Subject: Survey aircraft, 60 a year

Hello,

We map floodplains and forest for public agencies, and our crews rarely find a runway. We need an electric fixed-wing drone that takes off and lands vertically. We want 60 a year for our crews and partners.

It should carry 5 kg, cruise at 20 m/s and reach 35 m/s. We plan on 21.2 kg at take-off with our usual camera, and on 150 minutes in the air with 3 kg aboard. Design for 3.5 g in gusts and for a level touchdown at 1.5 m/s at full load.

Rigged, it must fit a clearing 4 m square. Packed, no piece may be longer than 2 m, and two people with hex keys should rig it in 15 minutes. It works in light rain, and its skin may be anywhere from -10 to 65 °C.

The usual camera weighs 700 g and looks straight down. Its body is 96 x 100 mm and 62 mm high, and its lens is 62 mm across and 94 mm long. It has an ISO 1222 socket, 1/4-20, with a 3 mm pin hole 14 mm from it. Our chargers are for 44.4 V lithium packs.

One broken supply lead must not cost us control in flight. A stop on the outside must cut every motor even if the flight computer hangs.

We aim for 15,000 euros each to build, tooling included. The maker is a plastics workshop with some light metalwork. It has no laminating room, and its powder printer takes pieces up to 320 mm long.

Regards,
Head of field operations

## Design

## What the numbers ask

The wanted take-off mass is 21.2 kg, but I size for 28.7 kg, my estimate with the full 5 kg aboard. That is 282 N.

- **Wing:** 1.4 m² carries 282 N at 20 m/s with a lift coefficient of 282/(0.61 x 20² x 1.4) = 0.83.
- **Gust:** 3.5 g puts 493 N on each half of the wing.
- **Touchdown:** ½ x 28.7 x 1.5² = 32 J, or 8 J a leg, while the rotors still carry the weight.

## Getting up without a runway

| Choice | Taken | Rejected, and why |
|---|---|---|
| Vertical lift | Four fixed rotors on two booms, one nose propeller | Tilting rotors save the 0.9 kg cruise drive but need pivots, actuators and moving power leads. A tail-sitter stands a 3.5 m wing upright in the wind. |
| Wing joints | Four panels | Two panels would be 1.76 m long with a 1.39 m boom across each: awkward in a van. |
| Skins | Formed half shells over frames | Laminate needs a room that the maker lacks. Printed skins would need many joints at 320 mm. |
| Nose propeller | 711 mm, parked level | One that clears the ground upright must stay under 510 mm, with half the disc area. Taller legs add mass and drag. |

The price is four idle lift drives in cruise: 4 x 518 g = 2.1 kg of motors, controllers and propellers.

## Hover and cruise drives

The centre of mass lies at about y = 146, ahead of the rotors' middle at 250, because the wing needs it forward. Each front rotor therefore carries 282 x (900 - 146)/1,300/2 = 82 N. That takes an estimated 2.0 N m; the motor gives 2.2 N m lasting and 3.0 at its peak, for about 124 N. The lasting margin rests on an estimate and must be measured. Direct drive avoids a gearbox, and two ball bearings carry each shaft.

At 124 N the rear end of a boom bends by 124 x 0.602 = 75 N m at its clamp. In the 25 mm square, 1 mm wall carbon tube, with its round corners, that is about 106 MPa.

The nose motor gives 4.0 N m lasting and 5.5 at its peak. I estimate 2.1 N m at 20 m/s and up to 5.1 at 35 m/s, so top speed may have to be brief.

## Moving the surfaces

At 35 m/s the air's pressure is 750 Pa. I assume a hinge coefficient of 0.3 at full travel.

| Surface | Needed | Servo gives, lasting / stall |
|---|---|---|
| Aileron | 750 x 0.873 x 0.084² x 0.3 = 1.4 N m | 0.8 / 1.6 |
| Elevator | 750 x 0.691 x 0.047² x 0.3 = 0.34 N m | 0.55 / 1.1 |
| Rudder | 750 x 0.411 x 0.047² x 0.3 = 0.20 N m | 0.55 / 1.1 |

One servo type serves all five places. The ailerons get a 32 mm horn on a 22 mm arm to reach 1.6 N m. Carbon sleeves stiffen the pushrods.

## A plastic skin on a carbon skeleton

Skins of 0.9 and 1.0 mm ASA give the shape; in the wings, tail surfaces and booms, bought carbon tubes take the bending. The worst section is the 33 x 30 mm sleeve through the hull, where the two wing spars end. With the lift's centre taken 0.785 m out and the hull's carriers 0.1 m out, it sees 493 x (0.785 - 0.1) = 338 N m at 3.5 g, or 302 MPa, with no credit for the wing's own weight or the rear sleeve. Stringers brace the thin skins against wrinkling; at 65 °C that has still to be worked out.

ASA grows about 0.1 mm per metre and kelvin; carbon hardly grows. An arm shell's rear motor lies 480 mm from the saddle, so 50 K moves the shell 2.4 mm. Its opening clears the bell by 4.5 mm along the boom. For the same reason each wing spar and hinge rod is bonded at one place and slides elsewhere.

## Pieces and how they are made

| Family | Material | Process and what it asks |
|---|---|---|
| Hull, wing, tail and arm skins, hatches | ASA | Vacuum-formed on one-sided tools: draft, even sheet, openings routed after |
| Frames, ribs, sills, stringers, tray | ASA | Routed from sheet: flat shapes with round inside corners |
| Firewall, spar carriers, payload deck with its ribs, avionics deck, bay covers | Phenolic laminate | Routed |
| Fairings, tips, latches, hinges, hard points | PA12 | Powder printed, none over 300 mm: undercuts allowed, powder needs a way out |
| Ailerons, elevators, rudder | PA12, 0.8 mm walls | Printed in lengths under 300 mm, joined by bonded spigots |
| Motor seats, boom clamps, leg beams, payload rails, drive arms | Aluminium 6061 | Milled from bar, anodised |
| Legs | Aluminium 7075 | Laser-cut, rolled |
| Latch tongues, payload plate, propeller washers | Aluminium 6061 | Laser-cut |
| Seam strips | ASA | Laser-cut, bent warm |
| Bus bars | Copper | Laser-cut, tapped, tinned |
| Latch springs | Stainless steel | Coiled |
| Power, regulator and junction boards | FR4 | Etched and populated |

At 60 a year, one-sided forming tools and printing without tools suit the cost aim better than moulds for every small piece. Tubes, motors, controllers, propellers, servos, packs, switches, connectors and toggle latches are bought.

## Landing on four springs

Each leg is 56 x 4.76 mm at full width. At 300 N it gives about 54 mm and takes ½ x 300 x 54 = 8 J. At the beam's edge the stress is 300 x 260/(56 x 4.76²/6) = 369 MPa; the metal yields near 500.

## Power, leads and hoses

Two 44.4 V, 17 Ah packs feed two copper bars through separate 200 A switches. No board carries motor current. A wing's two lift motors draw 130 A at most through a 150 A plug.

The controls have two fused feeds from different sources. Each of four regulators draws on both through its own diodes. The stop button goes straight to both battery switches.

Wing, boom and tail plugs mate as the structure slides together. Hoses drain the cups under both top latches through the belly.

## Building, rigging and service

1. Bond frames, beams and wing box into the lower hull; fit the tray and cruise motor; close the upper shell.
2. Build wing panels on their spars, and bolt a finished boom under each inner panel.
3. In the field, slide on wings, tail cone, tailplanes and fin. Toggle latches hold wings and fin; the tail also needs hex-key screws.
4. Slide in the camera plate, load the packs and close the covers.

Four screws free an arm's lower shell, so a motor or controller can be unplugged without soldering.

## Check against the brief

| Target | Verdict |
|---|---|
| 4 m clearing | Met: 3.53 m over the wing lights, 2.58 m long |
| Packed under 2 m | Met: the front hull, with its latch tongues and propeller screws, is 1.79 m; lift propellers are turned across their booms |
| 21.2 kg | **Missed:** estimated 24.4 kg with the camera |
| 150 minutes with 3 kg | **Missed:** 44.4 x 34 = 1,510 Wh gives some 115 minutes at about 790 W with the light camera, and less with 3 kg; a minute of hover costs nearly five of them |
| 5 kg, 3.5 g | To be tested with a proof load |
| 20 and 35 m/s | To be tested |
| Level touchdown at 1.5 m/s | Leg within yield by calculation; whole load path to be drop-tested |
| Camera | Met in fit: 1/4-20 screw, 3 mm pin at 14 mm, and the lens ends about 10 mm inside the belly. It looks straight down with the wing 3° nose-up; cruise attitude to be confirmed |
| 44.4 V charging | Met: lithium packs of 12 x 3.7 = 44.4 V |
| Rain, -10 to 65 °C, 15-minute rigging | To be tested; the elevators' set screws first need a locking patch, as liquid thread lock takes hours to cure |
| Broken supply lead | **Missed** in hover, where a lift controller's lead takes its rotor with it; in the controls, radio, receiver and antenna hang on one regulator, each by a single lead, and need a second of both; the rest is to be tested |
| Outside stop | Provided for; to be tested. The button lies some 450 mm from the front propellers' tips, so a safe reach must be worked out |
| 60 a year, 15,000 euros | Not costed, to be priced before release; formed skins, bought tubes and one servo type serve it |

These weak spots stay open:

- Reaching 150 minutes with 3 kg aboard, 2.3 more than the camera, would take at least 4.2 kg more battery on an aircraft already overweight: 790 x (25.1 + 2.3 + 4.2)/24.4 x 2.5 = 2,560 Wh, if power grows with mass, plus the hover, not yet worked out. To the buyer: may it take off with the camera at 24.4 + 0.7 = 25.1 kg, counting the doubled leads below, for less than 115 minutes, or at 25.1 + 4.2 = 29.3 kg or more for 150? 21.2 kg is out of reach, as it would leave 2.1 of the 6 kg of packs, for some 46 minutes. Full load becomes 29.4 or at least 33.6 kg, so the sums for 28.7 kg must be redone before release; at 33.6 kg a front rotor needs 2.0 x 33.6/28.7 = 2.3 N m, more than its motor's lasting 2.2.
- A landing on one foot doubles the leg's stress and bends it. I ask the buyer whether a bent leg may simply be replaced.
- Losing a lift rotor in hover means losing the aircraft, so everyone must stand clear of it there; whether the buyer takes that risk is still to be asked. The motor branches have no fuses, and a short in one trips both battery switches and stops every motor, so each branch needs a fuse that blows first.
- Every supply lead and plug contact from the bars to the lift controllers must be doubled, each able to carry the full current alone, tied so that a broken end touches nothing, and tested at every service. I estimate 0.7 kg, 0.5 of wire and 0.2 of plugs. Still to be worked out are plugs with four power contacts for wing roots, booms and lift controllers, their seats in fairings, ribs and socket holders, the second lugs on the bars, and the way for twice the wire through hull, wings and booms; the model below has single leads, and I release no aircraft for flight until they are doubled.
- The nose propeller would reach 100 mm below the ground upright, so its encoder must park it before landing.
- Ailerons can hold full travel at top speed only briefly, so the autopilot must limit it.
- The belly cover overlaps its opening without a seal; it must get one if the rain test wets the inside.

design.py (build123d, millimetres) builds the pieces and their assembly, and ends with product, the parts list, where each made piece names the folder of its shop programs. Its other words: bodies: what moves as one, the first standing still; joins: how the copies of a body hold; joints: a tree, each at 0 in the pose drawn; stops: copies that meet at the end of a range; loops: pins that close a linkage; springs: their two ends; cables: drawn only; order: each copy with the way it comes from, and how far; show: about six seconds of the product at work; yearly: how many are made in a year; spec: the ratings, loads, sizes and flows of such a product; drives: what moves each axis; tools: tool points with their payload; balances: it walks, flies, swims or balances. Part 1 of 6:

FILE: design.py
"""Electric fixed-wing VTOL drone for surveillance and mapping.

x runs along the span (the left wing is +x), y aft, z up. The hull has a frame of its own, HULL: x across,
y the station behind the nose ring, z the height above its datum line.
"""

import math
from bisect import bisect
from collections import namedtuple
from functools import cache
from itertools import accumulate

from build123d import *


# ---------------------------------------------------------------- sizes: walls and bond lines
HULL_WALL, WING_WALL = 1.0, 0.9
THIN, FRAME_T, THICK = 1.5, 2.0, 3.0
PRINT_WALL = 1.5
SEAM = 0.16  # bond line at the rim of a shell, and on its outside
BOND = 0.06  # bond line on a face
# A printed bore strays 0.25 and a raw tube 0.1, so a bore has this much a side round what is potted in it, in a jig, and round what slides in it
POTTED, PRINT_PLAY = 0.2, 0.3
STRIP_W, STRIP_T = 20, 1  # a joining strip laps both halves inside each seam of the hull
STRIP_BOND = {0: 0.21, 1: 0.18, -1: 0.28}  # bond line at its edges: side, crown, keel
DRAFT = 1.5
TAPPING_PILOT = {2.2: 1.7, 2.9: 2.3}
CLEAR = {2: 2.2, 2.2: 2.6, 2.9: 3.3, 3: 3.4, 4: 4.5, 5: 5.5}  # clearance holes
SIDES = (1, -1)  # left, right

# ---------------------------------------------------------------- sizes: hull
NOSE_Y, NOSE_Z, HULL_PITCH = -690, 257, 3
HULL = Pos(0, NOSE_Y, NOSE_Z) * Rot(HULL_PITCH, 0, 0)
# station, half width, bottom, top, fullness above, fullness below, widest line
HULL_ROWS = [
    (0, 42, -42, 42, 2, 2, 0),
    (25, 65, -60, 55, 2.3, 2.2, 0),
    (70, 91, -80, 69, 2.6, 2.5, 0),
    (150, 115, -101, 92, 2.9, 2.7, 0),
    (245, 133, -116, 123, 3.1, 2.9, 0),
    (395, 148, -131, 162, 3.1, 3, 0),
    (550, 154, -137, 187, 3.1, 3, 0),
    (700, 154, -140, 196, 2.9, 3, 0),
    (850, 152, -143, 190, 2.8, 3, 0),
    (1100, 143, -144, 168, 2.8, 3, 0),
    (1400, 124, -138, 140, 3, 3, 0),
    (1645, 104, -124, 115, 3.2, 3, 0),
    (1945, 77, -101, 80, 3.2, 3, -6),
    (2195, 50, -80, 37, 2.8, 2.8, -22),
    (2390, 33, -76, -13, 2.5, 3.2, -43),
    (2445, 27, -77, -26, 2.6, 3.4, -48),
    (2482, 20, -73, -37, 2.6, 3.4, -51),
]
SPLIT, CONE_END, HULL_END = 1600, 2204, 2482  # where the hull comes apart
# Stations of the frames' middles
FIREWALL_S, NOSE_FRAME_S, TRAY_FRAME_S, WING_FRAME_S, AFT_FRAME_S, CONE_FRAME_S = 17, 140, 195, 668, 1470, 1850
HULL_STATIONS = (0, 7, FIREWALL_S, 32, 54, 90, NOSE_FRAME_S, TRAY_FRAME_S, 260, 330, 400, 465, 530, 600, WING_FRAME_S, 745, 825, 910, 1000,
                 1090, 1170, 1240, 1315, 1390, AFT_FRAME_S, 1535, SPLIT)
CONE_STATIONS = (SPLIT + SEAM, 1680, 1765, CONE_FRAME_S, 1940, 2030, 2120, CONE_END)
TAIL_JOINER, TAIL_JOINER_REACH, CONE_SLEEVE, CONE_SLEEVE_L = (16, 14), 120, (18, 16), 256  # the joiners guide the cone and take its shear and torque
# A tie at the crown and one at the keel take the tail's bending, each held by an M5 screw in a steel sleeve: 113 N m at the split are 480 N in a tie,
# 10 MPa round its sleeve and 0.4 MPa in its bond; the seam opens 1 mm, and the tail plug gives 0.5 of its contacts' 4
TIE_W, TIE_T, TIE_DEPTH, TIE_S, TIE_SCREW_S, TIE_FOOT_W = 16, 7, 3, (SPLIT - 34, SPLIT + 90), SPLIT - 22, 44
TIE_BLOCK_S, TIE_FOOT_T, TIE_BOSS, TIE_SLEEVE_L = SPLIT - 80, 2.5, 14, 5
SIDE_FRAMES_S, BATTERY_HORN_H, NOSE_COLLAR_S, FIREWALL_D, NOSE_BORE = (890, 1050), 92, (7, 42), 96, 87
# Sills stand square to the skin along the openings and are the hull's longerons
# Station and height of both ends, lean of the plate above level, width. At 200 N m of tail load a sill has 6 MPa and buckles at 12
Sill = namedtuple("Sill", "s0 h0 s1 h1 lean w")
FRONT_SILL, REAR_SILL, BELLY_SILL = Sill(143, 44, 664, 148, 25, 18), Sill(671, 150, 1467, 97, 40, 24), Sill(466, -86, 1177, -91, -32, 24)
TAIL_JOINER_HEIGHTS = (62, -80)
TAIL_PLUG_H = -10
SIDE_LATCH_S, SIDE_LATCH_H, SIDE_LATCH_X = 1752, -8, 80
ANTENNA_S, ANTENNA_D, BEZEL_D, BUTTON_D = 715, 58, 68, 44

# Covers lap over their openings
# Their corners: x, station, radius
Cover = namedtuple("Cover", "up corners notch gap")
GASKET_T, GASKET_INSET, HATCH_GAP = 2, (1, 6), 1.5  # both top hatches squeeze a soft sponge tape by 28 %, with 25 N in all
FRONT_HATCH = Cover(1, ((62, 154, 130), (116, 174, 38), (131, 327, 1500), (135, 520, 100), (114, 574, 50), (70, 591, 100), (27, 600, 4)), 570, HATCH_GAP)
REAR_HATCH = Cover(1, ((84, 813, 60), (122, 840, 50), (116, 1128, 900), (104, 1366, 42), (27, 1385, 4)), 1355, HATCH_GAP)
BELLY_COVER = Cover(-1, ((138, 682, 40), (128, 1096, 40), (27, 1100, 4)), 1070, 0.15)
COVERS = (FRONT_HATCH, REAR_HATCH, BELLY_COVER)
COVER_LAP = 7
RECESS_W, RECESS_L, RECESS_DEPTH = 48, 62, 7
BOLT_W, BOLT_TOP, BOLT_T, BOLT_TIP, BOLT_TAIL, BOLT_TRAVEL = 34, -9, 7, -6, 34, 13
BOLT_PIN, STRIKER_GAP = (11, 27), 0.3
LATCH_SPRING_D, LATCH_SPRING_WIRE, LATCH_SPRING_Y, LATCH_SPRING_L = 4.5, 0.45, 20, 44
COVER_SWING, COVER_SLIDE, TONGUE_RAMP = 3.3, 7, 12  # a cover is lifted at its latch, then drawn aft off its tongue
KEEPER_X, KEEPER_ROOM, KEEPER_T = 93, HATCH_GAP + 2.9, 2
# A cup under each top latch catches the rain from its recess, and a hose leads it out through the belly
DRIP_CUP, DRIP_CUP_Y, DRIP_WALL, DRIP_SPOUT, DRIP_SPOUT_Y = (58, 13), (-24, 12), 1, (6, 4, 10), -19
DRAIN_HOSE, DRAIN_X, DRAINS_S = 8, 45, (570, 1335)
BOWS_S, BOW_DEPTH = (724, 1040), 18  # two bows keep the belly cover in shape

# ---------------------------------------------------------------- sizes: legs
# A touchdown at 1.5 m/s with the full payload gives 300 N a foot: 370 MPa in a leg, which yields at 500, and 190 in its beam
LEG_T, LEG_W, FOOT_W, FOOT_R = 4.76, 56, 32, 6
LEG_ROOT_X, LEG_BEND_X, LEG_R, LEG_ANGLE, LEG_STRAIGHT = 22, 98, 210, 55, 126
LEG_STATIONS = (432, 1212)
LEG_BOLTS_X, LEG_WASHER, LEG_WASHER_T = (36, 66), (15, 5.3), 1.2  # ISO 7093 washers
BEAM, BEAM_FLOOR, BEAM_WALL = (164, LEG_W + 1, 18), 2, 3

# ---------------------------------------------------------------- sizes: flying surfaces
# One side of a section: a straight flank of that slope runs forward from the trailing edge for `flat` mm plus
# `share` of the chord; `rise` and `knee`, shares of the chord, shape the nose
Flank = namedtuple("Flank", "slope rise knee flat share")
Panel = namedtuple("Panel", "x0 x1 le0 le1 te0 te1 top bottom")
WING_Z, TAILPLANE_Z = 348, 337
WING_LE, WING_TE, ROOT_X, KINK_X, TIP_X, HALF_SPAN = -55, 410, 172, 765, 1705, 1750
WING_TOP, WING_BOTTOM = Flank(0.17, 0.097, 0.27, 105, 0), Flank(0.032, 0.02, 0.06, 0, 0.75)
TAIL_FLANK = Flank(0.064, 0.035, 0.09, 0, 0.68)
FIN_SWEEP = 12
FIN_COS, FIN_TAN = math.cos(math.radians(FIN_SWEEP)), math.tan(math.radians(FIN_SWEEP))
FIN_FLANK = TAIL_FLANK._replace(slope=TAIL_FLANK.slope * FIN_COS)
FIN_FOOT, FIN_TOP, FIN_TE = 360, 853, 1721
INNER_WING = Panel(ROOT_X, KINK_X, WING_LE, WING_LE, WING_TE, WING_TE, WING_TOP, WING_BOTTOM)
OUTER_WING = Panel(KINK_X + SEAM, TIP_X, WING_LE, 124, WING_TE, WING_TE, WING_TOP, WING_BOTTOM)
TAILPLANE = Panel(52, 737, 1590, 1613, 1812, 1812, TAIL_FLANK, TAIL_FLANK)
FIN = Panel(FIN_FOOT, FIN_TOP, 1452, 1658, FIN_TE, FIN_TE + (FIN_TOP - FIN_FOOT) * FIN_TAN, FIN_FLANK, FIN_FLANK)
EDGE = SEAM / 2 + WING_WALL  # half the trailing edge
WING, TAIL = Pos(0, 0, WING_Z), Pos(0, 0, TAILPLANE_Z)
UPRIGHT = Plane((0, 0, 0), x_dir=(0, 0, 1), z_dir=(-1, 0, 0)).location  # the fin's frame: its span is z, its underside the left
# Tips: distance past the skins, how far the leading edge falls back, share of the thickness
WING_TIP = ((0, 0, 1), (18, 1, 0.97), (33, 5, 0.8), (HALF_SPAN - TIP_X, 20, 0.45))
TAILPLANE_TIP = ((0, 0, 1), (22, 5, 0.95), (44, 36, 0.75), (60, 115, 0.45))
FIN_TIP = ((0, 0, 1), (22, 0, 1), (42, 2, 0.95), (53, 36, 0.8))
TIP_PLUG = 8
# Root fairing: x, growth all round, growth aft
ROOT_FLARE = ((ROOT_X - SEAM, 0, 0), (162, 1.5, 3), (152, 6, 12), (141, 14, 26), (128, 26, 42))
FAIRING_SPLIT_Y, FAIRING_WALL = 172, 2.5  # in two lengths
FIN_ROOT = ((1440, 418.5), (1535, 403.7), (1672, 375), (1724, 365))  # the fin's lower edge: y, z

# Spars: y, height above the chord, tube, sleeve, joiner
Spar = namedtuple("Spar", "y z tube sleeve joiner")
MAIN_SPAR = Spar(80, 13, (30, 26), (33, 30), (26, 24))
REAR_SPAR = Spar(260, 9, (16, 14), (18, 16), (14, 12))
SPARS = (MAIN_SPAR, REAR_SPAR)
SLIDE = 0.1  # a sliding tube is bought ground this much under its size
JOINER_FROM, MAIN_JOINER_TO = 620, 1050
INNER_RIBS_X, OUTER_RIBS_X = (320, 465), (1040, 1260, 1480)
INNER_STRINGERS_Y, INNER_LOWER_STRINGERS_Y = (0, 60, 114, 177, 234, 280, 335), (0, 60, 114, 234, 350)
# Two more lower ones end at the junction bay and at the rear hard point: y, and x of the end. No bay is then over 63 wide:
# a boom's 55 N m at full pitch control shear the skin with 1.85 MPa, and such a bay buckles at 2.6 or more
SHORT_STRINGERS = ((177, 470), (292, 582))
OUTER_STRINGERS_Y, OUTER_LOWER_STRINGER_Y, OUTER_STRINGER_L = (17, 120, 168, 215, 272), (157, 203), 726
STRINGER_H, STRINGER_LAP = 9, 4
NOSE_STRIP, NOSE_STRIP_T, NOSE_STRIP_GAP = 5, 1.2, 2  # printed strips lap both skins inside each leading edge: depth, wall, gap between two
# The swept spar takes the outer wing's bending where the main joiner ends
SWEPT_SPAR, SWEPT_SPAR_L, SWEPT_Y, SWEPT_Z, SWEEP = (20, 18), 725, 106, 11, 5
SOCKET_L, SOCKET_WALL = 30, 1.8
TAIL_SPAR_Y, TAIL_SPAR, TAIL_SLEEVE, TAIL_RIBS_X, TAIL_LOCK_Y = 1665, (14, 12), (16, 14), (280, 510), 1715
TAIL_TONGUE, TAIL_LOCK_X, TAIL_LOCK_SEAT = (38, 9, 5), 45, -9.5  # a screw from below pins each tailplane's tongue
FIN_JOINER_Y, FIN_JOINER, FIN_JOINER_Z, FIN_RIBS_Z, FIN_CABLE_Y = 1541, (12, 10), (335, 522), (660, 790), 1650
FIN_SLEEVE, FIN_SLEEVE_L = (14, 12), 64  # the joiner slides in this tube
FIN_SPAR, FIN_SPAR_L, FIN_SPAR_FOOT, FIN_SPAR_SWEEP = (10, 8), 314, (503, 1555), 20
FIN_PLUG, FIN_PLUG_AT = (20, 8), (384.5, 1626)
PLUG_Y, PLUG_Z = 138, 12
ROOT_PLUG, SMALL_PLUG, PLUG_L = (44, 14), (30, 12), 14
PITOT_X, PITOT_Y, PITOT_Z, PITOT_L, PITOT_SEAT = -1010, 32, 42, 80, 4

# Their sizes: hinge line ahead of the trailing edge, end of the skins and hinge web ahead of it, rod, wall
Surface = namedtuple("Surface", "hinge cove web rod wall top bottom")
AILERON = Surface(84, 90, 96.5, 3, 0.8, WING_TOP.slope, WING_BOTTOM.slope)
TAIL_SURFACE = Surface(47, 50.5, 53.5, 2, 0.8, TAIL_FLANK.slope, TAIL_FLANK.slope)
AILERON_X, ELEVATOR_X, RUDDER_Z, END_GAP = (830, 1703), (44, 735), (449, 851), 2
AILERON_HINGES, ELEVATOR_HINGES, RUDDER_HINGES = (-396, -132, 132, 396), (-300, -100, 100, 300), (-165, 0, 165)
HINGE_T, HINGE_SLOT, SURFACE_WEB = 4, 4.8, 0.42  # the web stands at this share of a surface's chord
AILERON_SEAM, ELEVATOR_SEAM, RUDDER_SEAM = 140, 115, 60  # where the lengths meet, from a surface's middle
SPIGOT_L, SPIGOT_FROM, ROD_BOSS_L, SURFACE_CAP = 8, 2.5, 12, 2.5  # a hollow spigot joins two lengths; the rod lies in short bosses
# The nylon grows in the heat and the carbon rod doesn't: the rod is bonded in one boss only, at the hinge next to the horn (an elevator's second hinge),
# slides in the others, and ends this far inside each end of its surface
ROD_SHORT = 10
AILERON_TRAVEL, TAIL_TRAVEL = (-28, 22), (-25, 25)

# Servos and linkages
SERVO = (33, 30, 10)
SERVO_NOSE = 7  # from the shaft to the case's end
SERVO_LUGS = ((-6, -10), (-26, 26))
ARM_X, ARM_T, BALL_W, LINK_L = 3, 3, 5, 17
ARM_R, AILERON_HORN_R, DRIVE_ARM_R = 22, 32, 17  # the long horn gives an aileron 1.6 N m; full travel at 35 m/s asks 1.4
PUSHROD, ELEVATOR_PUSHRODS, PUSHROD_SLEEVE = 105, (200, 150), (4, 2.1)  # the sleeve keeps the rod from buckling
BAY, BAY_COVER, BAY_RIM, BAY_SCREW, BAY_POST = (66, 54), (82, 70), 6, (37, 31), 4.3
SERVO_BAY, JUNCTION_BAY, SENSOR_BAY = (1150, 226), (520, 176), (955, 215)
SERVO_X, SERVO_DEPTH = 14, 8
FIN_COVER, FIN_COVER_AT, FIN_COVER_SCREWS = (72, 90), (594, 1619), ((562, 1624), (626, 1640))
FIN_COVER_T, FIN_COVER_BOSS, RUDDER_SERVO_Z = 1.2, 4.6, 607
TAIL_SPLIT_Z, TAIL_COVER_Y, TAIL_COVER_SCREWS_Y, TAIL_SIDE_X, TAIL_WEB = 323, 1534, (1541, 1700), 26.5, 2.4
DRIVE_BEARING, DRIVE_HUB, DRIVE_KEY, DRIVE_KEY_X, DRIVE_SCREW_X = (16, 8, 5), 13, 4, (10, 42), 13  # bearing 688; square key steel
BEARING_BOND = 0.15  # the bearing is potted in its printed seat, with the elevator's rod holding it in line
DRIVE_BOSS_X, DRIVE_JOURNAL, DRIVE_RINGS, SET_SCREW = TAIL_SIDE_X - DRIVE_BEARING[2], 4.5, (10.6, 11), (3, 5)

# Toggle latches: recess, rim of its cup, depth; the tongue that the latch hooks
CUP, CUP_RIM, CUP_DEPTH, CUP_SCREWS = (92, 34), 4, 9, (-36, -20)
TONGUE_W, TONGUE_T, TONGUE_TIP, TONGUE_HOLE, SHORT_TONGUE = 14, 2.28, 22, 29, 42
WING_LATCH_Y, FIN_LATCH = 207, (451, 1591, -1)

# ---------------------------------------------------------------- sizes: booms and drives
BOOM_X, ROTORS_Y, BOOM_Z = 606, (-400, 900), 329
BOOM_SEAMS_Y, BOOM_BOLTS_Y, BOLT_WELL_D = (-68, 420), (28, 298), 22
POD_R, POD_BOTTOM, POD_TOP, BOOM_HALF, BOOM_FULL = 45, -27, 29, 27, 4.5
ARM_LENGTHS = (BOOM_SEAMS_Y[0] - ROTORS_Y[0], ROTORS_Y[1] - BOOM_SEAMS_Y[1])
CORE, CORE_WALL, CORE_Z, CORE_END = 25, 1, 321, 46  # square carbon tube
CORE_R, CORE_ROOM = 1, 0.2  # its inside corners; its sizes stray 0.2, so clamps and motor seats leave it this much a side
CLAMP_BORE, SEAT_REBATE, REBATE_R = (CORE + 2 * CORE_ROOM, CORE + 0.1), 1, 4  # the slit takes up the height; rebates clear the tube's corners
CLAMP_T, CLAMP_WALL, CLAMP_TOP, CLAMP_EARS, CLAMP_RELIEF, PINCH_X = 9.5, 4, 26, (-7, 9), 3.6, 21
SEAT_D, SEAT_T, SEAT_PLUG, SEAT_STEP, SEAT_WALL = 48, 5, 40, 1.5, 2.5
LIFT_ESC, ESC_FROM_POD = (34, 86, 12), (250, 275)
# The shells are fast at the saddle and move 2.4 along the boom at the rear motors, 50 K from where they were bonded: room across and along
BELL_ROOM, ESC_ROOM = (2.5, 4.5), (1.5, 3)
# Each saddle is bonded to the tube at its arm's end and grows toward the other in the heat: the rear one slides in a cuff on the front one
SADDLE_SAG, SADDLE_GAP, CUFF_L, CUFF_ROOT = 4, 4, 11, 3
FORMER_FROM_POD, FORMER_T = 100, 8
SHELL_SCREW_X, SHELL_BOSS_L = 18, 14  # each lower shell comes off by four screws, for the plugs of motor and controller
BOOM_PLUG_Y, MOTOR_PLUG, MOTOR_PLUG_FROM_POD, PLUG_FROM_ESC = 190, (20, 9), 74, 52
CABLE_WAY, CABLE_WAY_X = (10, 22), 19  # beside the tube; a plug passes through it
BOLT_SEAT, BOLT_SLEEVE = 6, (10, 5.3)  # a boom bolt clamps a metal sleeve and not the nylon round it
# Outrunners: bell, height, hub, stator stack, propeller screws and their circle
Motor = namedtuple("Motor", "d h hub hub_d stack screw screws circle")
LIFT_MOTOR, CRUISE_MOTOR = Motor(68.8, 38.9, 3.6, 28, 18, 3, 2, 18), Motor(78, 46, 6, 36, 25, 4, 4, 23)
MOTOR_CIRCLE, SPIGOT_D = 32, 6
ENCODER, ENCODER_MAGNET = (20, 5), (6, 3)  # behind the cruise motor's shaft
# Propellers: diameter, pitch, hub diameter and height, widest chord, steepest twist
Prop = namedtuple("Prop", "d pitch hub_d hub_h chord twist")
LIFT_PROP, CRUISE_PROP = Prop(559, 203, 32, 9, 48, 26), Prop(711, 508, 54, 16, 60, 34)
# share of the radius, share of the widest chord, thickness over chord
BLADE = ((0.035, 0.44, 0.26), (0.075, 0.5, 0.23), (0.13, 0.68, 0.17), (0.2, 0.86, 0.12), (0.32, 1, 0.09), (0.5, 0.95, 0.075), (0.7, 0.78, 0.07), (0.88, 0.56, 0.07),
         (0.975, 0.43, 0.07), (1, 0.26, 0.07))
WASHER_T = 2.28
# Two rotors of each hand, so that their torques cancel: side, front or rear, hand (1: anticlockwise from above), angle of the blades
ROTORS = {"front left rotor": (1, 0, 1, 32), "front right rotor": (-1, 0, -1, -37),
          "rear left rotor": (1, 1, -1, -43), "rear right rotor": (-1, 1, 1, 25)}

# ---------------------------------------------------------------- sizes: equipment, all
TRAY_H, TRAY_T, TRAY_W, CLEAT, CLEAT_X, OUTER_CLEAT_X = -56, 2, 180, (18, 12, 12), 66, 84.5
# The straps go round two ribs beside the packs, and the tray is screwed to three frames along each: at -2 g a rib has 4 MPa and gives 0.4, a screw has 35 N
TRAY_RIB_X, TRAY_RIB_S, TRAY_RIB_H = 78.3, (190, 492), 20
# The packs put the centre of mass as near the rotors' middle as the wing's stability allows
BATTERY, BATTERY_S, STRAPS_S, STRAP = (76, 205, 98), 390, (340, 436), (20, 1.2)
CRUISE_ESC, CRUISE_ESC_S = (84, 40, 22), 182
BOARD_T, BOARD_POST = 1.6, 9
SWITCH, SWITCH_X, SWITCH_S, BATTERY_PLUG = (36, 56, 36), 22, 540, (30, 14)
BUS_BAR, BUS_SCREW_X, BUS_BARS = (126, 10, 4.76), 49, ((610, 7), (640, 22))  # station and height of the minus and the plus bar
# Ring lugs after DIN 46234, by the gauge of their wire: barrel, length, thickness, and the wire's mm2
Lug = namedtuple("Lug", "d length t mm2")
LUG_SIZES = {6: Lug(8, 24, 1.2, 16), 8: Lug(6.6, 21, 1.1, 10), 18: Lug(3.2, 16, 0.8, 1)}
# Terminals of a bar: place, gauge of the wire, and how far the lug is turned from straight ahead on the minus and the plus bar (None: it stays spare)
TERMINALS = {"left battery": (SWITCH_X, 6, (0, 0)), "right battery": (-SWITCH_X, 6, (0, 0)), "cruise": (40, 8, (35, 35)),
             "left wing": (58, 8, (90, 90)), "right wing": (-58, 8, (-90, -90)), "bus feed": (0, 18, (-30, 0)), "pack feed": (-40, 18, (-35, None))}
TERMINAL_COVER, TERMINAL_COVER_S, TERMINAL_POST = (164, 1, 18), (596, 650), (11, 627, 38)  # width, wall, skirt; x, station and height of its two posts
FUSE_HOLDER, FUSES_AT, FUSE_LEAD_H = (11, 20, 28), ((0, 582), (50, 536)), 22
POWER_BOARD, POWER_BOARD_AT = (46, 76), (-66, 548)
REGULATOR, REGULATOR_X, REGULATORS_S = (60, 40), 62, (872, 968)
JUNCTION_BOARD, JUNCTION_DEPTH, BOARD_MARGIN = (34, 46), 11.5, 4
# Middles of the boards' connectors
POWER_INLETS, POWER_OUTLETS, POWER_SENSE = ((16, 14), (16, -14)), [(-15, y) for y in (-21, -7, 7, 21)], (0, -32)
REGULATOR_PORTS = {"in": (-24.5, 0), "out": (24, 0)}
JUNCTION_PORTS = {"root": (7.5, 0), "outer wing": (-7.5, -6), "boom": (-7.5, 9)}
CARRIER_X, CARRIER_H, CARRIER_TAB = 100, (22, 92), (34, 74)
PAYLOAD_DECK_H, PAYLOAD_DECK_S, AVIONICS_DECK_S = 30, (735, 905), (835, 1240)
RAIL, RAIL_X, RAIL_S, RAIL_SCREWS = (13, 130, 8), 62.5, 822, (-45, 45)
# A rib beside each pair of rail screws takes the payload's bending, and the deck's tabs stand in the spar carriers at its ends
DECK_RIB_H, DECK_RIB_END_H, DECK_RIB_FROM_SCREW, DECK_RIB_ARCH, DECK_TAB = 15, 5, 6, (22, 3.5), 12
DECK_RIBS_S = [RAIL_S + y + math.copysign(DECK_RIB_FROM_SCREW, y) for y in RAIL_SCREWS]
PAYLOAD_PLATE, PLUNGER = (120, 150, 3.04), (30, 62)
CAMERA, CAMERA_Y, LENS = (96, 100, 62), -10, (62, 94)
# The camera socket of ISO 1222: 1/4-20 UNC, 5.5 deep, for a screw that stands out 4.5; a pin beside it stops the camera turning
TRIPOD_D, TRIPOD_PITCH, TRIPOD_DEPTH, TRIPOD_SCREW, TRIPOD_WASHER, TRIPOD_PIN = 6.35, 1.27, 5.5, 9.5, (14, 6.6, 2), (3, 6, 14)
AUTOPILOT, AUTOPILOT_S, DAMPER_T = (46, 90, 30), 935, 6
RTK, RADIO, RADIO_X, RADIO_S = (44, 70, 14), (50, 82, 18), 48, 1125
LINK_ANTENNA, LINK_ANTENNA_X = (10, 120, 3), -122
AIRSPEED = (20, 24, 10)
WING_LIGHT, FIN_LIGHT = (56, 13, 16), (46, 11, 16)


# ================================================================ placing

def sin(degrees):
    return math.sin(math.radians(degrees))


def cos(degrees):
    return math.cos(math.radians(degrees))


def atan(slope):
    return math.degrees(math.atan(slope))


def point(place, *xyz):
    """A point of that frame, in the frame that holds it."""
    return (place * Pos(*xyz)).position if xyz else place.position


def way(place, *xyz):
    """A direction of that frame, in the frame that holds it."""
    return (point(place, *xyz) - place.position).normalized()


def both(place, even="x"):
    """That place and its mirror image, for a piece that is symmetric along its own axis `even`."""
    o, x, z = (Vector(-v.X, v.Y, v.Z) for v in (place.position, way(place, 1, 0, 0), way(place, 0, 0, 1)))
    return [place, Plane(o, x_dir=-x if even == "x" else x, z_dir=-z if even == "z" else z).location]


def on(places, *offsets):
    """Each offset in each of the places."""
    return [place * offset for place in places for offset in offsets]


def block(x, y, z, place=Location()):
    """A box between limits along the three axes."""
    (x0, x1), (y0, y1), (z0, z1) = sorted(x), sorted(y), sorted(z)
    return place * Solid.make_box(x1 - x0, y1 - y0, z1 - z0, Plane((x0, y0, z0)))


def rod(d, z0, z1, place=Location()):
    """A cylinder between two heights."""
    return place * Solid.make_cylinder(d / 2, abs(z1 - z0), Plane((0, 0, min(z0, z1))))


def across(y, z):
    """A frame at y, z whose z axis runs along the span."""
    return Plane((0, y, z), x_dir=(0, 1, 0), z_dir=(1, 0, 0)).location


def rounded(corners, inset=0):
    """A face through corners (x, y, radius), listed anticlockwise, with its outline moved in by `inset`."""
    spots, arcs = [Vector(x, y) for x, y, _ in corners], []
    for k, (_, _, r) in enumerate(corners):
        into, out = (spots[k] - spots[k - 1]).normalized(), (spots[(k + 1) % len(spots)] - spots[k]).normalized()
        turn = math.atan2(into.cross(out).Z, into.dot(out))
        inward = (Vector(-into.Y, into.X) + Vector(-out.Y, out.X)).normalized()
        corner, r = spots[k] + inward * inset / math.cos(turn / 2), max(r - math.copysign(inset, turn), min(r, 3.5))
        reach, bulge = r * math.tan(abs(turn) / 2), math.copysign(r / math.cos(turn / 2) - r, turn)
        arcs.append((corner - into * reach, corner + inward * bulge, corner + out * reach))
    edges = []
    for before, (start, middle, end) in zip(arcs[-1:] + arcs, arcs):
        edges.append(Edge.make_line(before[2], start))
        if (end - start).length > 1e-6:
            edges.append(Edge.make_three_point_arc(start, middle, end))
    return Face(Wire(edges))


def window(x0, x1, y0, y1, r):
    return rounded([(x, y, r) for x, y in ((min(x0, x1), y0), (max(x0, x1), y0), (max(x0, x1), y1), (min(x0, x1), y1))])


FLIP = Rot(180, 0, 0)
ON_FLOOR = (Align.CENTER, Align.CENTER, Align.MIN)


# ================================================================ lofted bodies: hull and booms

def blend(rows, at):
    """The row at that station, on curves that pass through the given rows and never overshoot them."""
    k = min(max(bisect([row[0] for row in rows], at) - 1, 0), len(rows) - 2)
    steps = [b[0] - a[0] for a, b in zip(rows, rows[1:])]
    t, out = (at - rows[k][0]) / steps[k], [at]
    for i in range(1, len(rows[0])):
        rates = [(b[i] - a[i]) / h for a, b, h in zip(rows, rows[1:], steps)]
        slopes = [rates[0], *(2 * p * q / (p + q) if p * q > 0 else 0 for p, q in zip(rates, rates[1:])), rates[-1]]
        out.append((1 - t) ** 2 * ((1 + 2 * t) * rows[k][i] + t * steps[k] * slopes[k])
                   + t * t * ((3 - 2 * t) * rows[k + 1][i] + (t - 1) * steps[k] * slopes[k + 1]))
    return out


def row_at(rows, at, inset=0):
    """The row at that station of a body that lies `inset` inside the one that the rows describe."""
    row, ahead, behind = (blend(rows, at + step) for step in (0, -0.5, 0.5))
    for i, inward in ((1, -1), (2, 1), (3, -1)):
        row[i] += inward * inset * math.hypot(1, behind[i] - ahead[i])
    return row


def quarter(row, up, side, lift=0):
    """Points at even steps along a quarter of a section, from its widest line to its crown or keel."""
    y, half, bottom, top, above, below, mid = row
    rise, power = (top - mid, above) if up > 0 else (mid - bottom, below)
    lean = min(math.tan(math.radians(DRAFT)) * rise, 0.3 * half)
    turns = [(sin(k * 0.45) ** (2 / power), cos(k * 0.45) ** (2 / power) if k < 200 else 0) for k in range(201)]
    fine = [((half - lean * r) * c, lift + (rise - lift) * r) for r, c in turns]
    run = [0, *accumulate(math.dist(a, b) for a, b in zip(fine, fine[1:]))]
    spots = [fine[0]]
    for k in range(1, 8):
        i = bisect(run, run[-1] * k / 8) - 1
        t = (run[-1] * k / 8 - run[i]) / (run[i + 1] - run[i])
        spots.append([a + (b - a) * t for a, b in zip(fine[i], fine[i + 1])])
    return [Vector(side * x, y, mid + up * z) for x, z in (*spots, fine[-1])]


def curve(points, start, end):
    step = (points[1] - points[0]).length
    return Edge.make_spline(points, [Vector(start).normalized() * step, Vector(end).normalized() * step],
                            parameters=list(range(len(points))), scale=False)


def arch(row, up, lift=0):
    """The upper or lower half of a section's outline, from left to right."""
    lean = math.tan(math.radians(DRAFT))
    return curve(quarter(row, up, 1, lift) + quarter(row, up, -1, lift)[-2::-1], (-lean, 0, up), (-lean, 0, -up))


def cheek(row, side):
    """The left or right half of a section's outline, from the crown to the keel."""
    points = quarter(row, 1, side)[::-1] + quarter(row, -1, side)[1:]
    for k, up in ((0, 1), (-1, -1)):  # a slight ridge gives crown and keel their draft
        points[k] += Vector(side * SEAM / 2, 0, up * row[1] / 200)
    return curve(points, (side, 0, -0.035), (-side, 0, -0.035))


def band(outer, inner):
    """The outline of a wall between two open curves."""
    return Wire([outer, Edge.make_line(outer @ 1, inner @ 1), inner, Edge.make_line(inner @ 0, outer @ 0)])


def closed(edge):
    return Wire([edge, Edge.make_line(edge @ 1, edge @ 0)])


def lofted(rows):
    return Solid.make_loft([Wire([arch(row, 1), arch(row, -1)]) for row in rows])


@cache
def hull_body(inset=0, stations=HULL_STATIONS):
    return lofted([row_at(HULL_ROWS, s, inset) for s in stations])


@cache
def hull_wall(up, inset=0, wall=HULL_WALL):
    """The upper or lower half of the hull's skin, with its outer face at that inset."""
    return Solid.make_loft([band(*(arch(row_at(HULL_ROWS, s, inset + depth), up, SEAM / 2) for depth in (0, wall)))
                            for s in HULL_STATIONS])


def hull_x(station, height, inset=0):
    """Half the hull's width at that height."""
    _, half, bottom, top, above, below, mid = row_at(HULL_ROWS, station, inset)
    rise, power = (top - mid, above) if height > mid else (mid - bottom, below)
    return (half - math.tan(math.radians(DRAFT)) * abs(height - mid)) * (1 - (abs(height - mid) / rise) ** power) ** (1 / power)


def on_hull(station, up):
    """A frame on the hull's crown or keel: y aft along the skin, z out of it."""
    before, here, after = (blend(HULL_ROWS, station + step)[3 if up > 0 else 2] for step in (-1, 0, 1))
    return Pos(0, station, here) * Rot(atan((after - before) / 2), 0, 0) * Rot(0, 90 - 90 * up, 0)


def arm_lines(length):
    """Where a boom arm's outline turns: its motor pod stands round y = 0, and its root is at y = length."""
    full = (BOOM_FULL, BOOM_FULL, 0)
    return [(0, POD_R, POD_BOTTOM, POD_TOP, *full), (5, POD_R, POD_BOTTOM, POD_TOP, *full), (28, 41, POD_BOTTOM, POD_TOP, *full),
            (46, 35, -26, 27, *full), (66, 30, -24, 23, *full), (FORMER_FROM_POD, BOOM_HALF, -23, 24, *full),
            (length / 2 + 40, BOOM_HALF, -23, 28, *full), (length, BOOM_HALF, -24, 22, *full)]


def arm_rows(length, inset=0, past=0):
    """Sections of a boom arm, with the pod's round nose."""
    rows, full, r, nose = arm_lines(length), (BOOM_FULL, BOOM_FULL, 0), POD_R - inset, []
    for turn in (7, 14, 23, 33, 44, 55, 66, 78):
        share, drop = 1 - 1.3 * (1 - sin(turn)) ** 4, inset * min(1.2 * sin(turn), 1)
        nose.append((-r * cos(turn), r * sin(turn), POD_BOTTOM * share + drop, POD_TOP * share - drop, *full))
    stations = (0, 10, 21, 33, 46, 60, 78, FORMER_FROM_POD, 122, *(145 + (length + past - 145) * k / 6 for k in range(7)))
    return nose + [row_at(rows, y, inset) for y in stations]


# ================================================================ lofted bodies: wing, tailplane and fin

def edges_at(panel, x):
    """Leading and trailing edge at that place along the span."""
    t = (x - panel.x0) / (panel.x1 - panel.x0)
    return panel.le0 + (panel.le1 - panel.le0) * t, panel.te0 + (panel.te1 - panel.te0) * t


def foil_points(panel, x, up, inset=0, cut=0, lift=0, back=0, share=1):
    """One side of a section: the four poles of its nose, and the end of its flank, `cut` ahead of the trailing edge."""
    le, te = edges_at(panel, x)
    le, side = le + back, panel.top if up > 0 else panel.bottom
    chord = te - le

    def flank(y):
        return Vector(x, y, up * ((EDGE + side.slope * (te - y)) * share - inset))

    knee, flat = flank(le + side.knee * chord + 0.3 * inset), flank(min(te - side.flat - side.share * chord, te - cut - 1))
    return Vector(x, le + inset, up * lift), Vector(x, le + inset, up * (side.rise * chord * share - 1.1 * inset)), knee, flat, flank(te - cut)


def foil_side(*section_, **shape):
    *poles, end = foil_points(*section_, **shape)
    return [Edge.make_bezier(*poles), Edge.make_line(poles[-1], end)]


def foil(panel, x, inset=0, cut=0, **shape):
    top, bottom = (foil_side(panel, x, up, inset, cut, **shape) for up in (1, -1))
    return Wire([*top, Edge.make_line(top[1] @ 1, bottom[1] @ 1), *bottom[::-1]])


@cache
def panel_body(panel, inset=0, cut=0, past=0):
    return Solid.make_loft([foil(panel, x, inset, cut) for x in (panel.x0 - past, panel.x1 + past)], ruled=True)


def panel_room(panel):
    """What a piece that is bonded between a panel's skins may fill."""
    return panel_body(panel, WING_WALL + BOND, 25)


@cache
def panel_skin(panel, up, inset=0, wall=WING_WALL, cut=0):
    wires = []
    for x in (panel.x0, panel.x1):
        outer, inner = (foil_side(panel, x, up, inset + depth, cut, SEAM / 2) for depth in (0, wall))
        wires.append(Wire([*outer, Edge.make_line(outer[1] @ 1, inner[1] @ 1), *inner[::-1], Edge.make_line(inner[0] @ 0, outer[0] @ 0)]))
    return Solid.make_loft(wires, ruled=True)


def underside(x, y, panel=INNER_WING):
    """A frame on a panel's flat underside: y aft along the skin, z out of it."""
    slope, sweep = panel.bottom.slope, (panel.te1 - panel.te0) / (panel.x1 - panel.x0)
    return Plane((x, y, -EDGE - slope * (edges_at(panel, x)[1] - y)), x_dir=(-1, 0, slope * sweep), z_dir=(-slope * sweep, slope, -1)).location


def skin_stringer(panel, y, up=1):
    """A stringer's frame, on the straight line of the upper or lower skin that starts at y: x along it, y out through the skin."""
    def inside(x, t):
        *poles, end = foil_points(panel, x, up, WING_WALL + 1.5 * BOND, lift=SEAM / 2)
        if t > 1:
            return poles[3] + (end - poles[3]) * (t - 1)
        return sum((pole * (math.comb(3, k) * t ** k * (1 - t) ** (3 - k)) for k, pole in enumerate(poles)), Vector())

    t, middle = bisect(range(2000), y, key=lambda k: inside(panel.x0, k / 1000).Y) / 1000, (panel.x0 + panel.x1) / 2
    start = inside(panel.x0, t)
    along = (inside(panel.x1, t) - start).normalized()
    out = along.cross(inside(middle, t + 0.001) - inside(middle, t - 0.001)) * up
    return Plane(start, x_dir=along, z_dir=along.cross(out)).location


def lower_stringer(panel, y0, y1):
    """The same on the flat underside, from y0 at the panel's root toward y1 at its tip."""
    start, end = (underside(x, y, panel) * Pos(0, 0, -WING_WALL - BOND) for x, y in ((panel.x0, y0), (panel.x1, y1)))
    along = (end.position - start.position).normalized()
    return Plane(start.position, x_dir=along, z_dir=along.cross(way(start, 0, 0, 1))).location


def nose_circle(surface):
    """Height above the chord, and radius, of a control surface's round nose."""
    a, b = math.hypot(1, surface.top), math.hypot(1, surface.bottom)
    r = (2 * EDGE + (surface.top + surface.bottom) * surface.hinge) / (a + b)
    return EDGE + surface.top * surface.hinge - r * a, r


# ================================================================ where things lie

SWEPT_SPAR_AT = Pos(OUTER_WING.x0 + 1, SWEPT_Y, SWEPT_Z) * Rot(0, 0, SWEEP) * across(0, 0)
FIN_SPAR_AT = Pos(*FIN_SPAR_FOOT) * Rot(0, 0, FIN_SPAR_SWEEP) * across(0, 0)  # in the fin's frame
STRINGERS = {INNER_WING: [*(skin_stringer(INNER_WING, y) for y in INNER_STRINGERS_Y), *(skin_stringer(INNER_WING, y, -1) for y in INNER_LOWER_STRINGERS_Y)],
             OUTER_WING: [*(skin_stringer(OUTER_WING, y) for y in OUTER_STRINGERS_Y), lower_stringer(OUTER_WING, *OUTER_LOWER_STRINGER_Y)]}
SHORT_STRINGERS_AT = [skin_stringer(INNER_WING, y, -1) for y, _ in SHORT_STRINGERS]
# Where a nose strip starts and ends along the span, and in how many lengths it is printed
NOSE_STRIPS = {INNER_WING: (ROOT_X + 2, KINK_X - 2, 4), OUTER_WING: (KINK_X + 5, TIP_X - 10, 6), TAILPLANE: (TAILPLANE.x0 + 4, TAILPLANE.x1 - 9, 5), FIN: (426, FIN_TOP - 10, 3)}

# Hinge lines: x along the hinge, y aft, z the thickness; the origin is in the middle of the surface
AILERON_HINGE = WING * Pos(sum(AILERON_X) / 2, WING_TE - AILERON.hinge, nose_circle(AILERON)[0])
ELEVATOR_Y = TAILPLANE.te0 - TAIL_SURFACE.hinge
ELEVATOR_HINGE = TAIL * Pos(sum(ELEVATOR_X) / 2, ELEVATOR_Y, 0)
RUDDER_LINE = Pos(sum(RUDDER_Z) / 2, edges_at(FIN, sum(RUDDER_Z) / 2)[1] - TAIL_SURFACE.hinge / FIN_COS, 0) * Rot(0, 0, FIN_SWEEP)
RUDDER_HINGE = UPRIGHT * RUDDER_LINE
RUDDER_L = (RUDDER_Z[1] - RUDDER_Z[0]) / FIN_COS

# Servos: x along the shaft, y toward the hinge
SERVO_BAY_AT = WING * underside(*SERVO_BAY) * Rot(0, 180, 0)  # z into the wing
JUNCTION_BAY_AT = WING * underside(*JUNCTION_BAY) * Rot(0, 180, 0)
SENSOR_BAY_AT = both(WING * underside(*SENSOR_BAY) * Rot(0, 180, 0))[1]
_to_hinge = point(SERVO_BAY_AT.inverse() * AILERON_HINGE, 0, 0, ARM_R - AILERON_HORN_R)
SERVO_Y = _to_hinge.Y - math.sqrt(PUSHROD ** 2 - (_to_hinge.Z - SERVO_DEPTH) ** 2)
AILERON_SERVO = SERVO_BAY_AT * Pos(SERVO_X, SERVO_Y, SERVO_DEPTH)
RUDDER_SERVO_X = (RUDDER_SERVO_Z - sum(RUDDER_Z) / 2 - PUSHROD * sin(FIN_SWEEP)) / FIN_COS
RUDDER_SERVO = RUDDER_LINE * Pos(RUDDER_SERVO_X, -PUSHROD, 0)  # in the fin's frame
ELEVATOR_SERVOS = [both(TAIL * Pos(ARM_X, ELEVATOR_Y - length, 0), "z")[k] for k, length in enumerate(ELEVATOR_PUSHRODS)]

# Toggle latches: the origin is on the floor of the recess, x points to the joint and z out of the skin
TONGUE_REACH = TONGUE_TIP + SHORT_TONGUE
WING_LATCHES = [underside(x + TONGUE_REACH, WING_LATCH_Y) * Pos(0, 0, -CUP_DEPTH) for x in (ROOT_X - SEAM - FAIRING_WALL, KINK_X - THIN)]
SIDE_LATCH = Plane((SIDE_LATCH_X, SIDE_LATCH_S, SIDE_LATCH_H), x_dir=(0, -1, 0), z_dir=(1, 0, 0)).location
FIN_LATCH_AT = Pos(*FIN_LATCH) * Rot(0, 180, 0)
LONG_TONGUE = SIDE_LATCH_S - TONGUE_TIP - SPLIT + THICK

# The feet stand on the floor: a leg's upper face lies at this height of the hull
_drop = LEG_R + LEG_T / 2 - (LEG_R - LEG_T / 2) * cos(LEG_ANGLE) + LEG_STRAIGHT * sin(LEG_ANGLE)
LEG_PLACES = [Pos(0, s, _drop - (NOSE_Z + (s - FOOT_W / 2 + FOOT_R) * sin(HULL_PITCH)) / cos(HULL_PITCH)) for s in LEG_STATIONS]
# Each leg beam lies between a floor frame ahead and a frame behind
(FRONT_FLOOR_S, BATTERY_FRAME_S), (REAR_FLOOR_S, REAR_FRAME_S) = ([s + end * (BEAM[1] + FRAME_T + 2 * BOND) / 2 for end in (-1, 1)] for s in LEG_STATIONS)

ARM_PLACES = {name: Pos(side * BOOM_X, ROTORS_Y[rear], BOOM_Z) * Rot(0, 0, 180 * rear) for name, (side, rear, _, _) in ROTORS.items()}
SEAT_HALF = CORE / 2 - CORE_WALL - CORE_ROOM
SEAT_TOP = CORE_Z + SEAT_HALF - BOOM_Z  # above an arm's middle
CRUISE_AT = HULL * Pos(0, FIREWALL_S - THICK / 2, 0) * Rot(90, 0, 0)


def sill_place(sill):
    """The left sill's frame, in the hull's: x aft along it, y out through the skin."""
    start, end = (Vector(hull_x(s, h), s, h) for s, h in (sill[:2], sill[2:4]))
    along = (end - start).normalized()
    return Plane(start, x_dir=along, z_dir=along.cross(Vector(cos(sill.lean), 0, sin(sill.lean)))).location


def in_hull(y, z):
    """Station and height of a point of the centre plane."""
    p = point(HULL.inverse(), 0, y, z)
    return p.Y, p.Z


# ================================================================ hull shells and covers

def cover_corners(cover):
    notch_x = cover.corners[-1][0]
    half = [*cover.corners, (notch_x, cover.notch, 5)]
    return half + [(-x, s, r) for x, s, r in half[::-1]]


def cover_opening(cover):
    """The opening under a cover, with the window for its latch."""
    with BuildSketch() as opening:
        add(rounded(cover_corners(cover), COVER_LAP))
        add(window(-RECESS_W / 2, RECESS_W / 2, cover.notch - 2 * COVER_LAP, cover.notch + RECESS_L, 6))
    return opening.sketch

def hull_openings(up):
    with BuildSketch() as openings:
        for cover in COVERS:
            if cover.up == up:
                add(cover_opening(cover))
        with Locations((0, TIE_SCREW_S)):
            Circle(TIE_BOSS / 2 + 0.5)
        if up > 0:
            with Locations((0, ANTENNA_S)):
                Circle(ANTENNA_D / 2 + 2.1)
        else:
            with Locations(*[(DRAIN_X, s) for s in DRAINS_S]):
                Circle(DRAIN_HOSE / 2 + 0.25)
        for leg in LEG_PLACES if up < 0 else ():
            s, top = leg.position.Y, leg.position.Z
            ends = (s - LEG_W / 2, s + LEG_W / 2)
            outer = max(hull_x(end, top + 1) for end in ends)
            sag = max(outer - LEG_BEND_X, 0) ** 2 / (2 * LEG_R)
            inner = min(hull_x(end, top - LEG_T - sag - 1, HULL_WALL) for end in ends)
            for side in SIDES:
                add(window(side * inner, side * outer, ends[0] - 3, ends[1] + 3, 3.5))
                with Locations(*[(side * x, s) for x in LEG_BOLTS_X]):
                    Circle(LEG_WASHER[0] / 2 + 1)  # for the leg's bolts
    return openings.sketch


def side_holes():
    """Station, height and size of the holes in both sides: sleeves and wing cables."""
    return [(*in_hull(spar.y, WING_Z + spar.z), spar.sleeve[0] + 0.5) for spar in SPARS] + [(*in_hull(PLUG_Y, WING_Z + PLUG_Z), 40)]


def make_hull_shell(up):
    with BuildPart() as shell:
        add(hull_wall(up))
        extrude(hull_openings(up), amount=250, both=True, mode=Mode.SUBTRACT)
        if up > 0:
            with BuildSketch(Plane.YZ):
                for s, h, d in side_holes():
                    with Locations((s, h)):
                        Circle(d / 2)
            extrude(amount=200, both=True, mode=Mode.SUBTRACT)
    return shell.part


def cover_outline(cover):
    with BuildSketch() as outline:
        add(rounded(cover_corners(cover)))
        if cover is BELLY_COVER:
            with Locations((0, RAIL_S + CAMERA_Y)):
                Circle(LENS[0] / 2 + 7, mode=Mode.SUBTRACT)  # the camera looks through here
    return outline.sketch


def make_cover(cover):
    with BuildPart() as lid:
        add(hull_wall(cover.up, -cover.gap - HULL_WALL))
        extrude(cover_outline(cover), amount=250, both=True, mode=Mode.INTERSECT)
    return lid.part


def make_gasket(cover):
    """Stuck round an opening, from one side of the latch to the other, and drawn at its free thickness. Its width is fixed, within the lap."""
    with BuildPart() as gasket:
        add(hull_wall(cover.up, -BOND - GASKET_T, GASKET_T))
        with BuildSketch():
            add(rounded(cover_corners(cover), GASKET_INSET[0]))
            add(rounded(cover_corners(cover), GASKET_INSET[1]), mode=Mode.SUBTRACT)
            add(window(-RECESS_W / 2, RECESS_W / 2, cover.notch - 2 * COVER_LAP, cover.notch + RECESS_L, 0), mode=Mode.SUBTRACT)
        extrude(amount=250, mode=Mode.INTERSECT)
    return gasket.part


def cone_window():
    """The window for the side latch: station and height."""
    return window(SIDE_LATCH_S - CUP[0] / 2, SIDE_LATCH_S + CUP[0] / 2, SIDE_LATCH_H - CUP[1] / 2, SIDE_LATCH_H + CUP[1] / 2, 4)


def make_cone_shell(side):
    with BuildPart() as shell:
        add(Solid.make_loft([band(*(cheek(row_at(HULL_ROWS, s, depth), side) for depth in (0, HULL_WALL))) for s in CONE_STATIONS]))
        extrude(Plane.YZ * cone_window(), amount=150, both=True, mode=Mode.SUBTRACT)
    return shell.part


def make_antenna_bezel():
    r, crest = ANTENNA_D / 2, 0.2
    with BuildPart() as bezel:
        with BuildSketch(Plane.XZ):
            Polygon((r - 9, -13), (r + 2, -13), (r + 2, crest), (BEZEL_D / 2, crest), (BEZEL_D / 2, 1.4), (BEZEL_D / 2 - 2, 3),
                    (r + 0.2, 3), (r + 0.2, -11), (r - 9, -11), align=None)
        revolve(axis=Axis.Z)
    return bezel.part


# ---------------------------------------------------------------- what stiffens the shells

def make_sill(sill):
    """Drawn flat; its outer edge follows the skin."""
    inside = sill_place(sill).inverse() * hull_body(HULL_WALL + BOND)
    length = (sill.s1 - sill.s0) / way(sill_place(sill), 1, 0, 0).Y
    faces = [Pos(0, 0, -z) * section(inside, Plane.XY.offset(z)) for z in (-THICK / 2, THICK / 2)]
    with BuildPart() as plate:
        with BuildSketch():
            add(window(0, length, -50, 80, 0))
            for face in faces:
                add(face, mode=Mode.INTERSECT)
            add(Pos(0, -sill.w) * faces[0], mode=Mode.SUBTRACT)
            add(window(-1, length + 1, -60, -sill.w - 8, 0), mode=Mode.SUBTRACT)
        extrude(amount=THICK / 2, both=True)
    return plate.part


def beside_sill(sill, station, x, up):
    """The height at x where a frame meets a sill's upper or lower face."""
    place = sill_place(sill)
    start, n = place.position, way(place, 0, 0, -1)
    return start.Z + (up * (THICK / 2 + BOND + abs(n.Y) * FRAME_T / 2) - n.X * (x - start.X) - n.Y * (station - start.Y)) / n.Z


Seam = namedtuple("Seam", "s0 s1 steps up")  # up: 0 the hull's side, 1 the cone's crown, -1 its keel
SIDE_SEAM = Seam(NOSE_FRAME_S + 2, SPLIT - THICK - 1, 18, 0)
CROWN_SEAM, KEEL_SEAM = (Seam(SPLIT + FRAME_T + 1, CONE_END - 10, 7, up) for up in (1, -1))


def seam_reach(seam, station):
    """How far from the hull's datum line the edges of a strip meet the skin."""
    row = row_at(HULL_ROWS, station, HULL_WALL + STRIP_BOND[seam.up])
    if seam.up:
        return max(seam.up * v.Z for v in cheek(row, 1).intersect(Plane.YZ.offset(STRIP_W / 2)).vertices())
    return min(abs(v.X) for up in (1, -1) for v in arch(row, up, SEAM / 2).intersect(Plane.XY.offset(up * STRIP_W / 2)).vertices())


@cache
def seam_corners(seam):
    """The strip's outer face as straights and wide bends: reach, station, radius."""
    stations = [seam.s0 + (seam.s1 - seam.s0) * k / seam.steps for k in range(seam.steps + 1)]
    reach = [seam_reach(seam, s) for s in stations]
    crowned = [reach[0], *(b + (2 * b - a - c) / 8 for a, b, c in zip(reach, reach[1:], reach[2:])), reach[-1]]
    step = stations[1] - stations[0]
    headings = [math.atan2(b - a, step) for a, b in zip(crowned, crowned[1:])]
    radii = [round(min((step / 2 - 2) / math.tan(abs(b - a) / 2), 9000)) for a, b in zip(headings, headings[1:])]
    return list(zip(crowned, stations, [0, *radii, 0]))


def under_seam(seam, inset=0):
    """What lies that far inside a strip's outer face, and a step past its ends."""
    corners = seam_corners(seam)
    (x0, s0, _), (x1, s1, _), (x2, s2, _), (x3, s3, _) = *corners[:2], *corners[-2:]
    return rounded([(2 * x0 - x1, 2 * s0 - s1, 0), *corners[1:-1], (2 * x3 - x2, 2 * s3 - s2, 0), (-50, 2 * s3 - s2, 0), (-50, 2 * s0 - s1, 0)], inset)


def make_seam_strip(seam):
    corners = seam_corners(seam)
    (x0, s0, _), (x1, s1, _), (x2, s2, _), (x3, s3, _) = *corners[:2], *corners[-2:]
    with BuildPart() as strip:
        with BuildSketch():
            add(under_seam(seam))
            add(under_seam(seam, STRIP_T), mode=Mode.SUBTRACT)
        extrude(amount=STRIP_W / 2, both=True)
        split(bisect_by=Plane((x0, s0, 0), z_dir=(x1 - x0, s1 - s0, 0)))
        split(bisect_by=Plane((x3, s3, 0), z_dir=(x2 - x3, s2 - s3, 0)))
        add(block((-60, 0), (0, HULL_END), (-STRIP_W, STRIP_W)), mode=Mode.SUBTRACT)
    return strip.part


@cache
def strip_inside(seam, station):
    """How far a frame may reach at a strip."""
    return (seam_strip(seam) & block((0, 200), (station - FRAME_T / 2, station + FRAME_T / 2), (-1, 1))).bounding_box().min.X - BOND


seam_strip = cache(make_seam_strip)


def skin_reach(station, up):
    """How far the crown or the keel lies from the hull's datum line."""
    return up * blend(HULL_ROWS, station)[3 if up > 0 else 2]


def tie_face(up):
    return skin_reach(SPLIT, up) - TIE_DEPTH


def seam_frame(up):
    """In the hull's frame: x out through the crown or the keel, y the station."""
    return UPRIGHT * Rot(0, 90 - 90 * up, 0)


def tie_screw_place(up):
    """On a tie's outer face, in its seam's frame: z out through the skin."""
    return across(TIE_SCREW_S, 0) * Pos(0, 0, tie_face(up))


def make_tie(seam):
    """Bonded under a seam strip of the cone; its tongue reaches through both frames and holds an insert M5."""
    face, (tip, end) = tie_face(seam.up), TIE_S
    with BuildPart() as tie:
        with BuildSketch():
            Polygon((face - TIE_T, tip), (face - 1.5, tip), (face, tip + 4), (face, end), (skin_reach(end, seam.up) - 4, end), (face - TIE_T, SPLIT + 10), align=None)
            add(under_seam(seam, STRIP_T + BOND), mode=Mode.INTERSECT)
        extrude(amount=TIE_W / 2, both=True)
        add(rod(6, -TIE_T, 0, tie_screw_place(seam.up)), mode=Mode.SUBTRACT)
    return tie.part
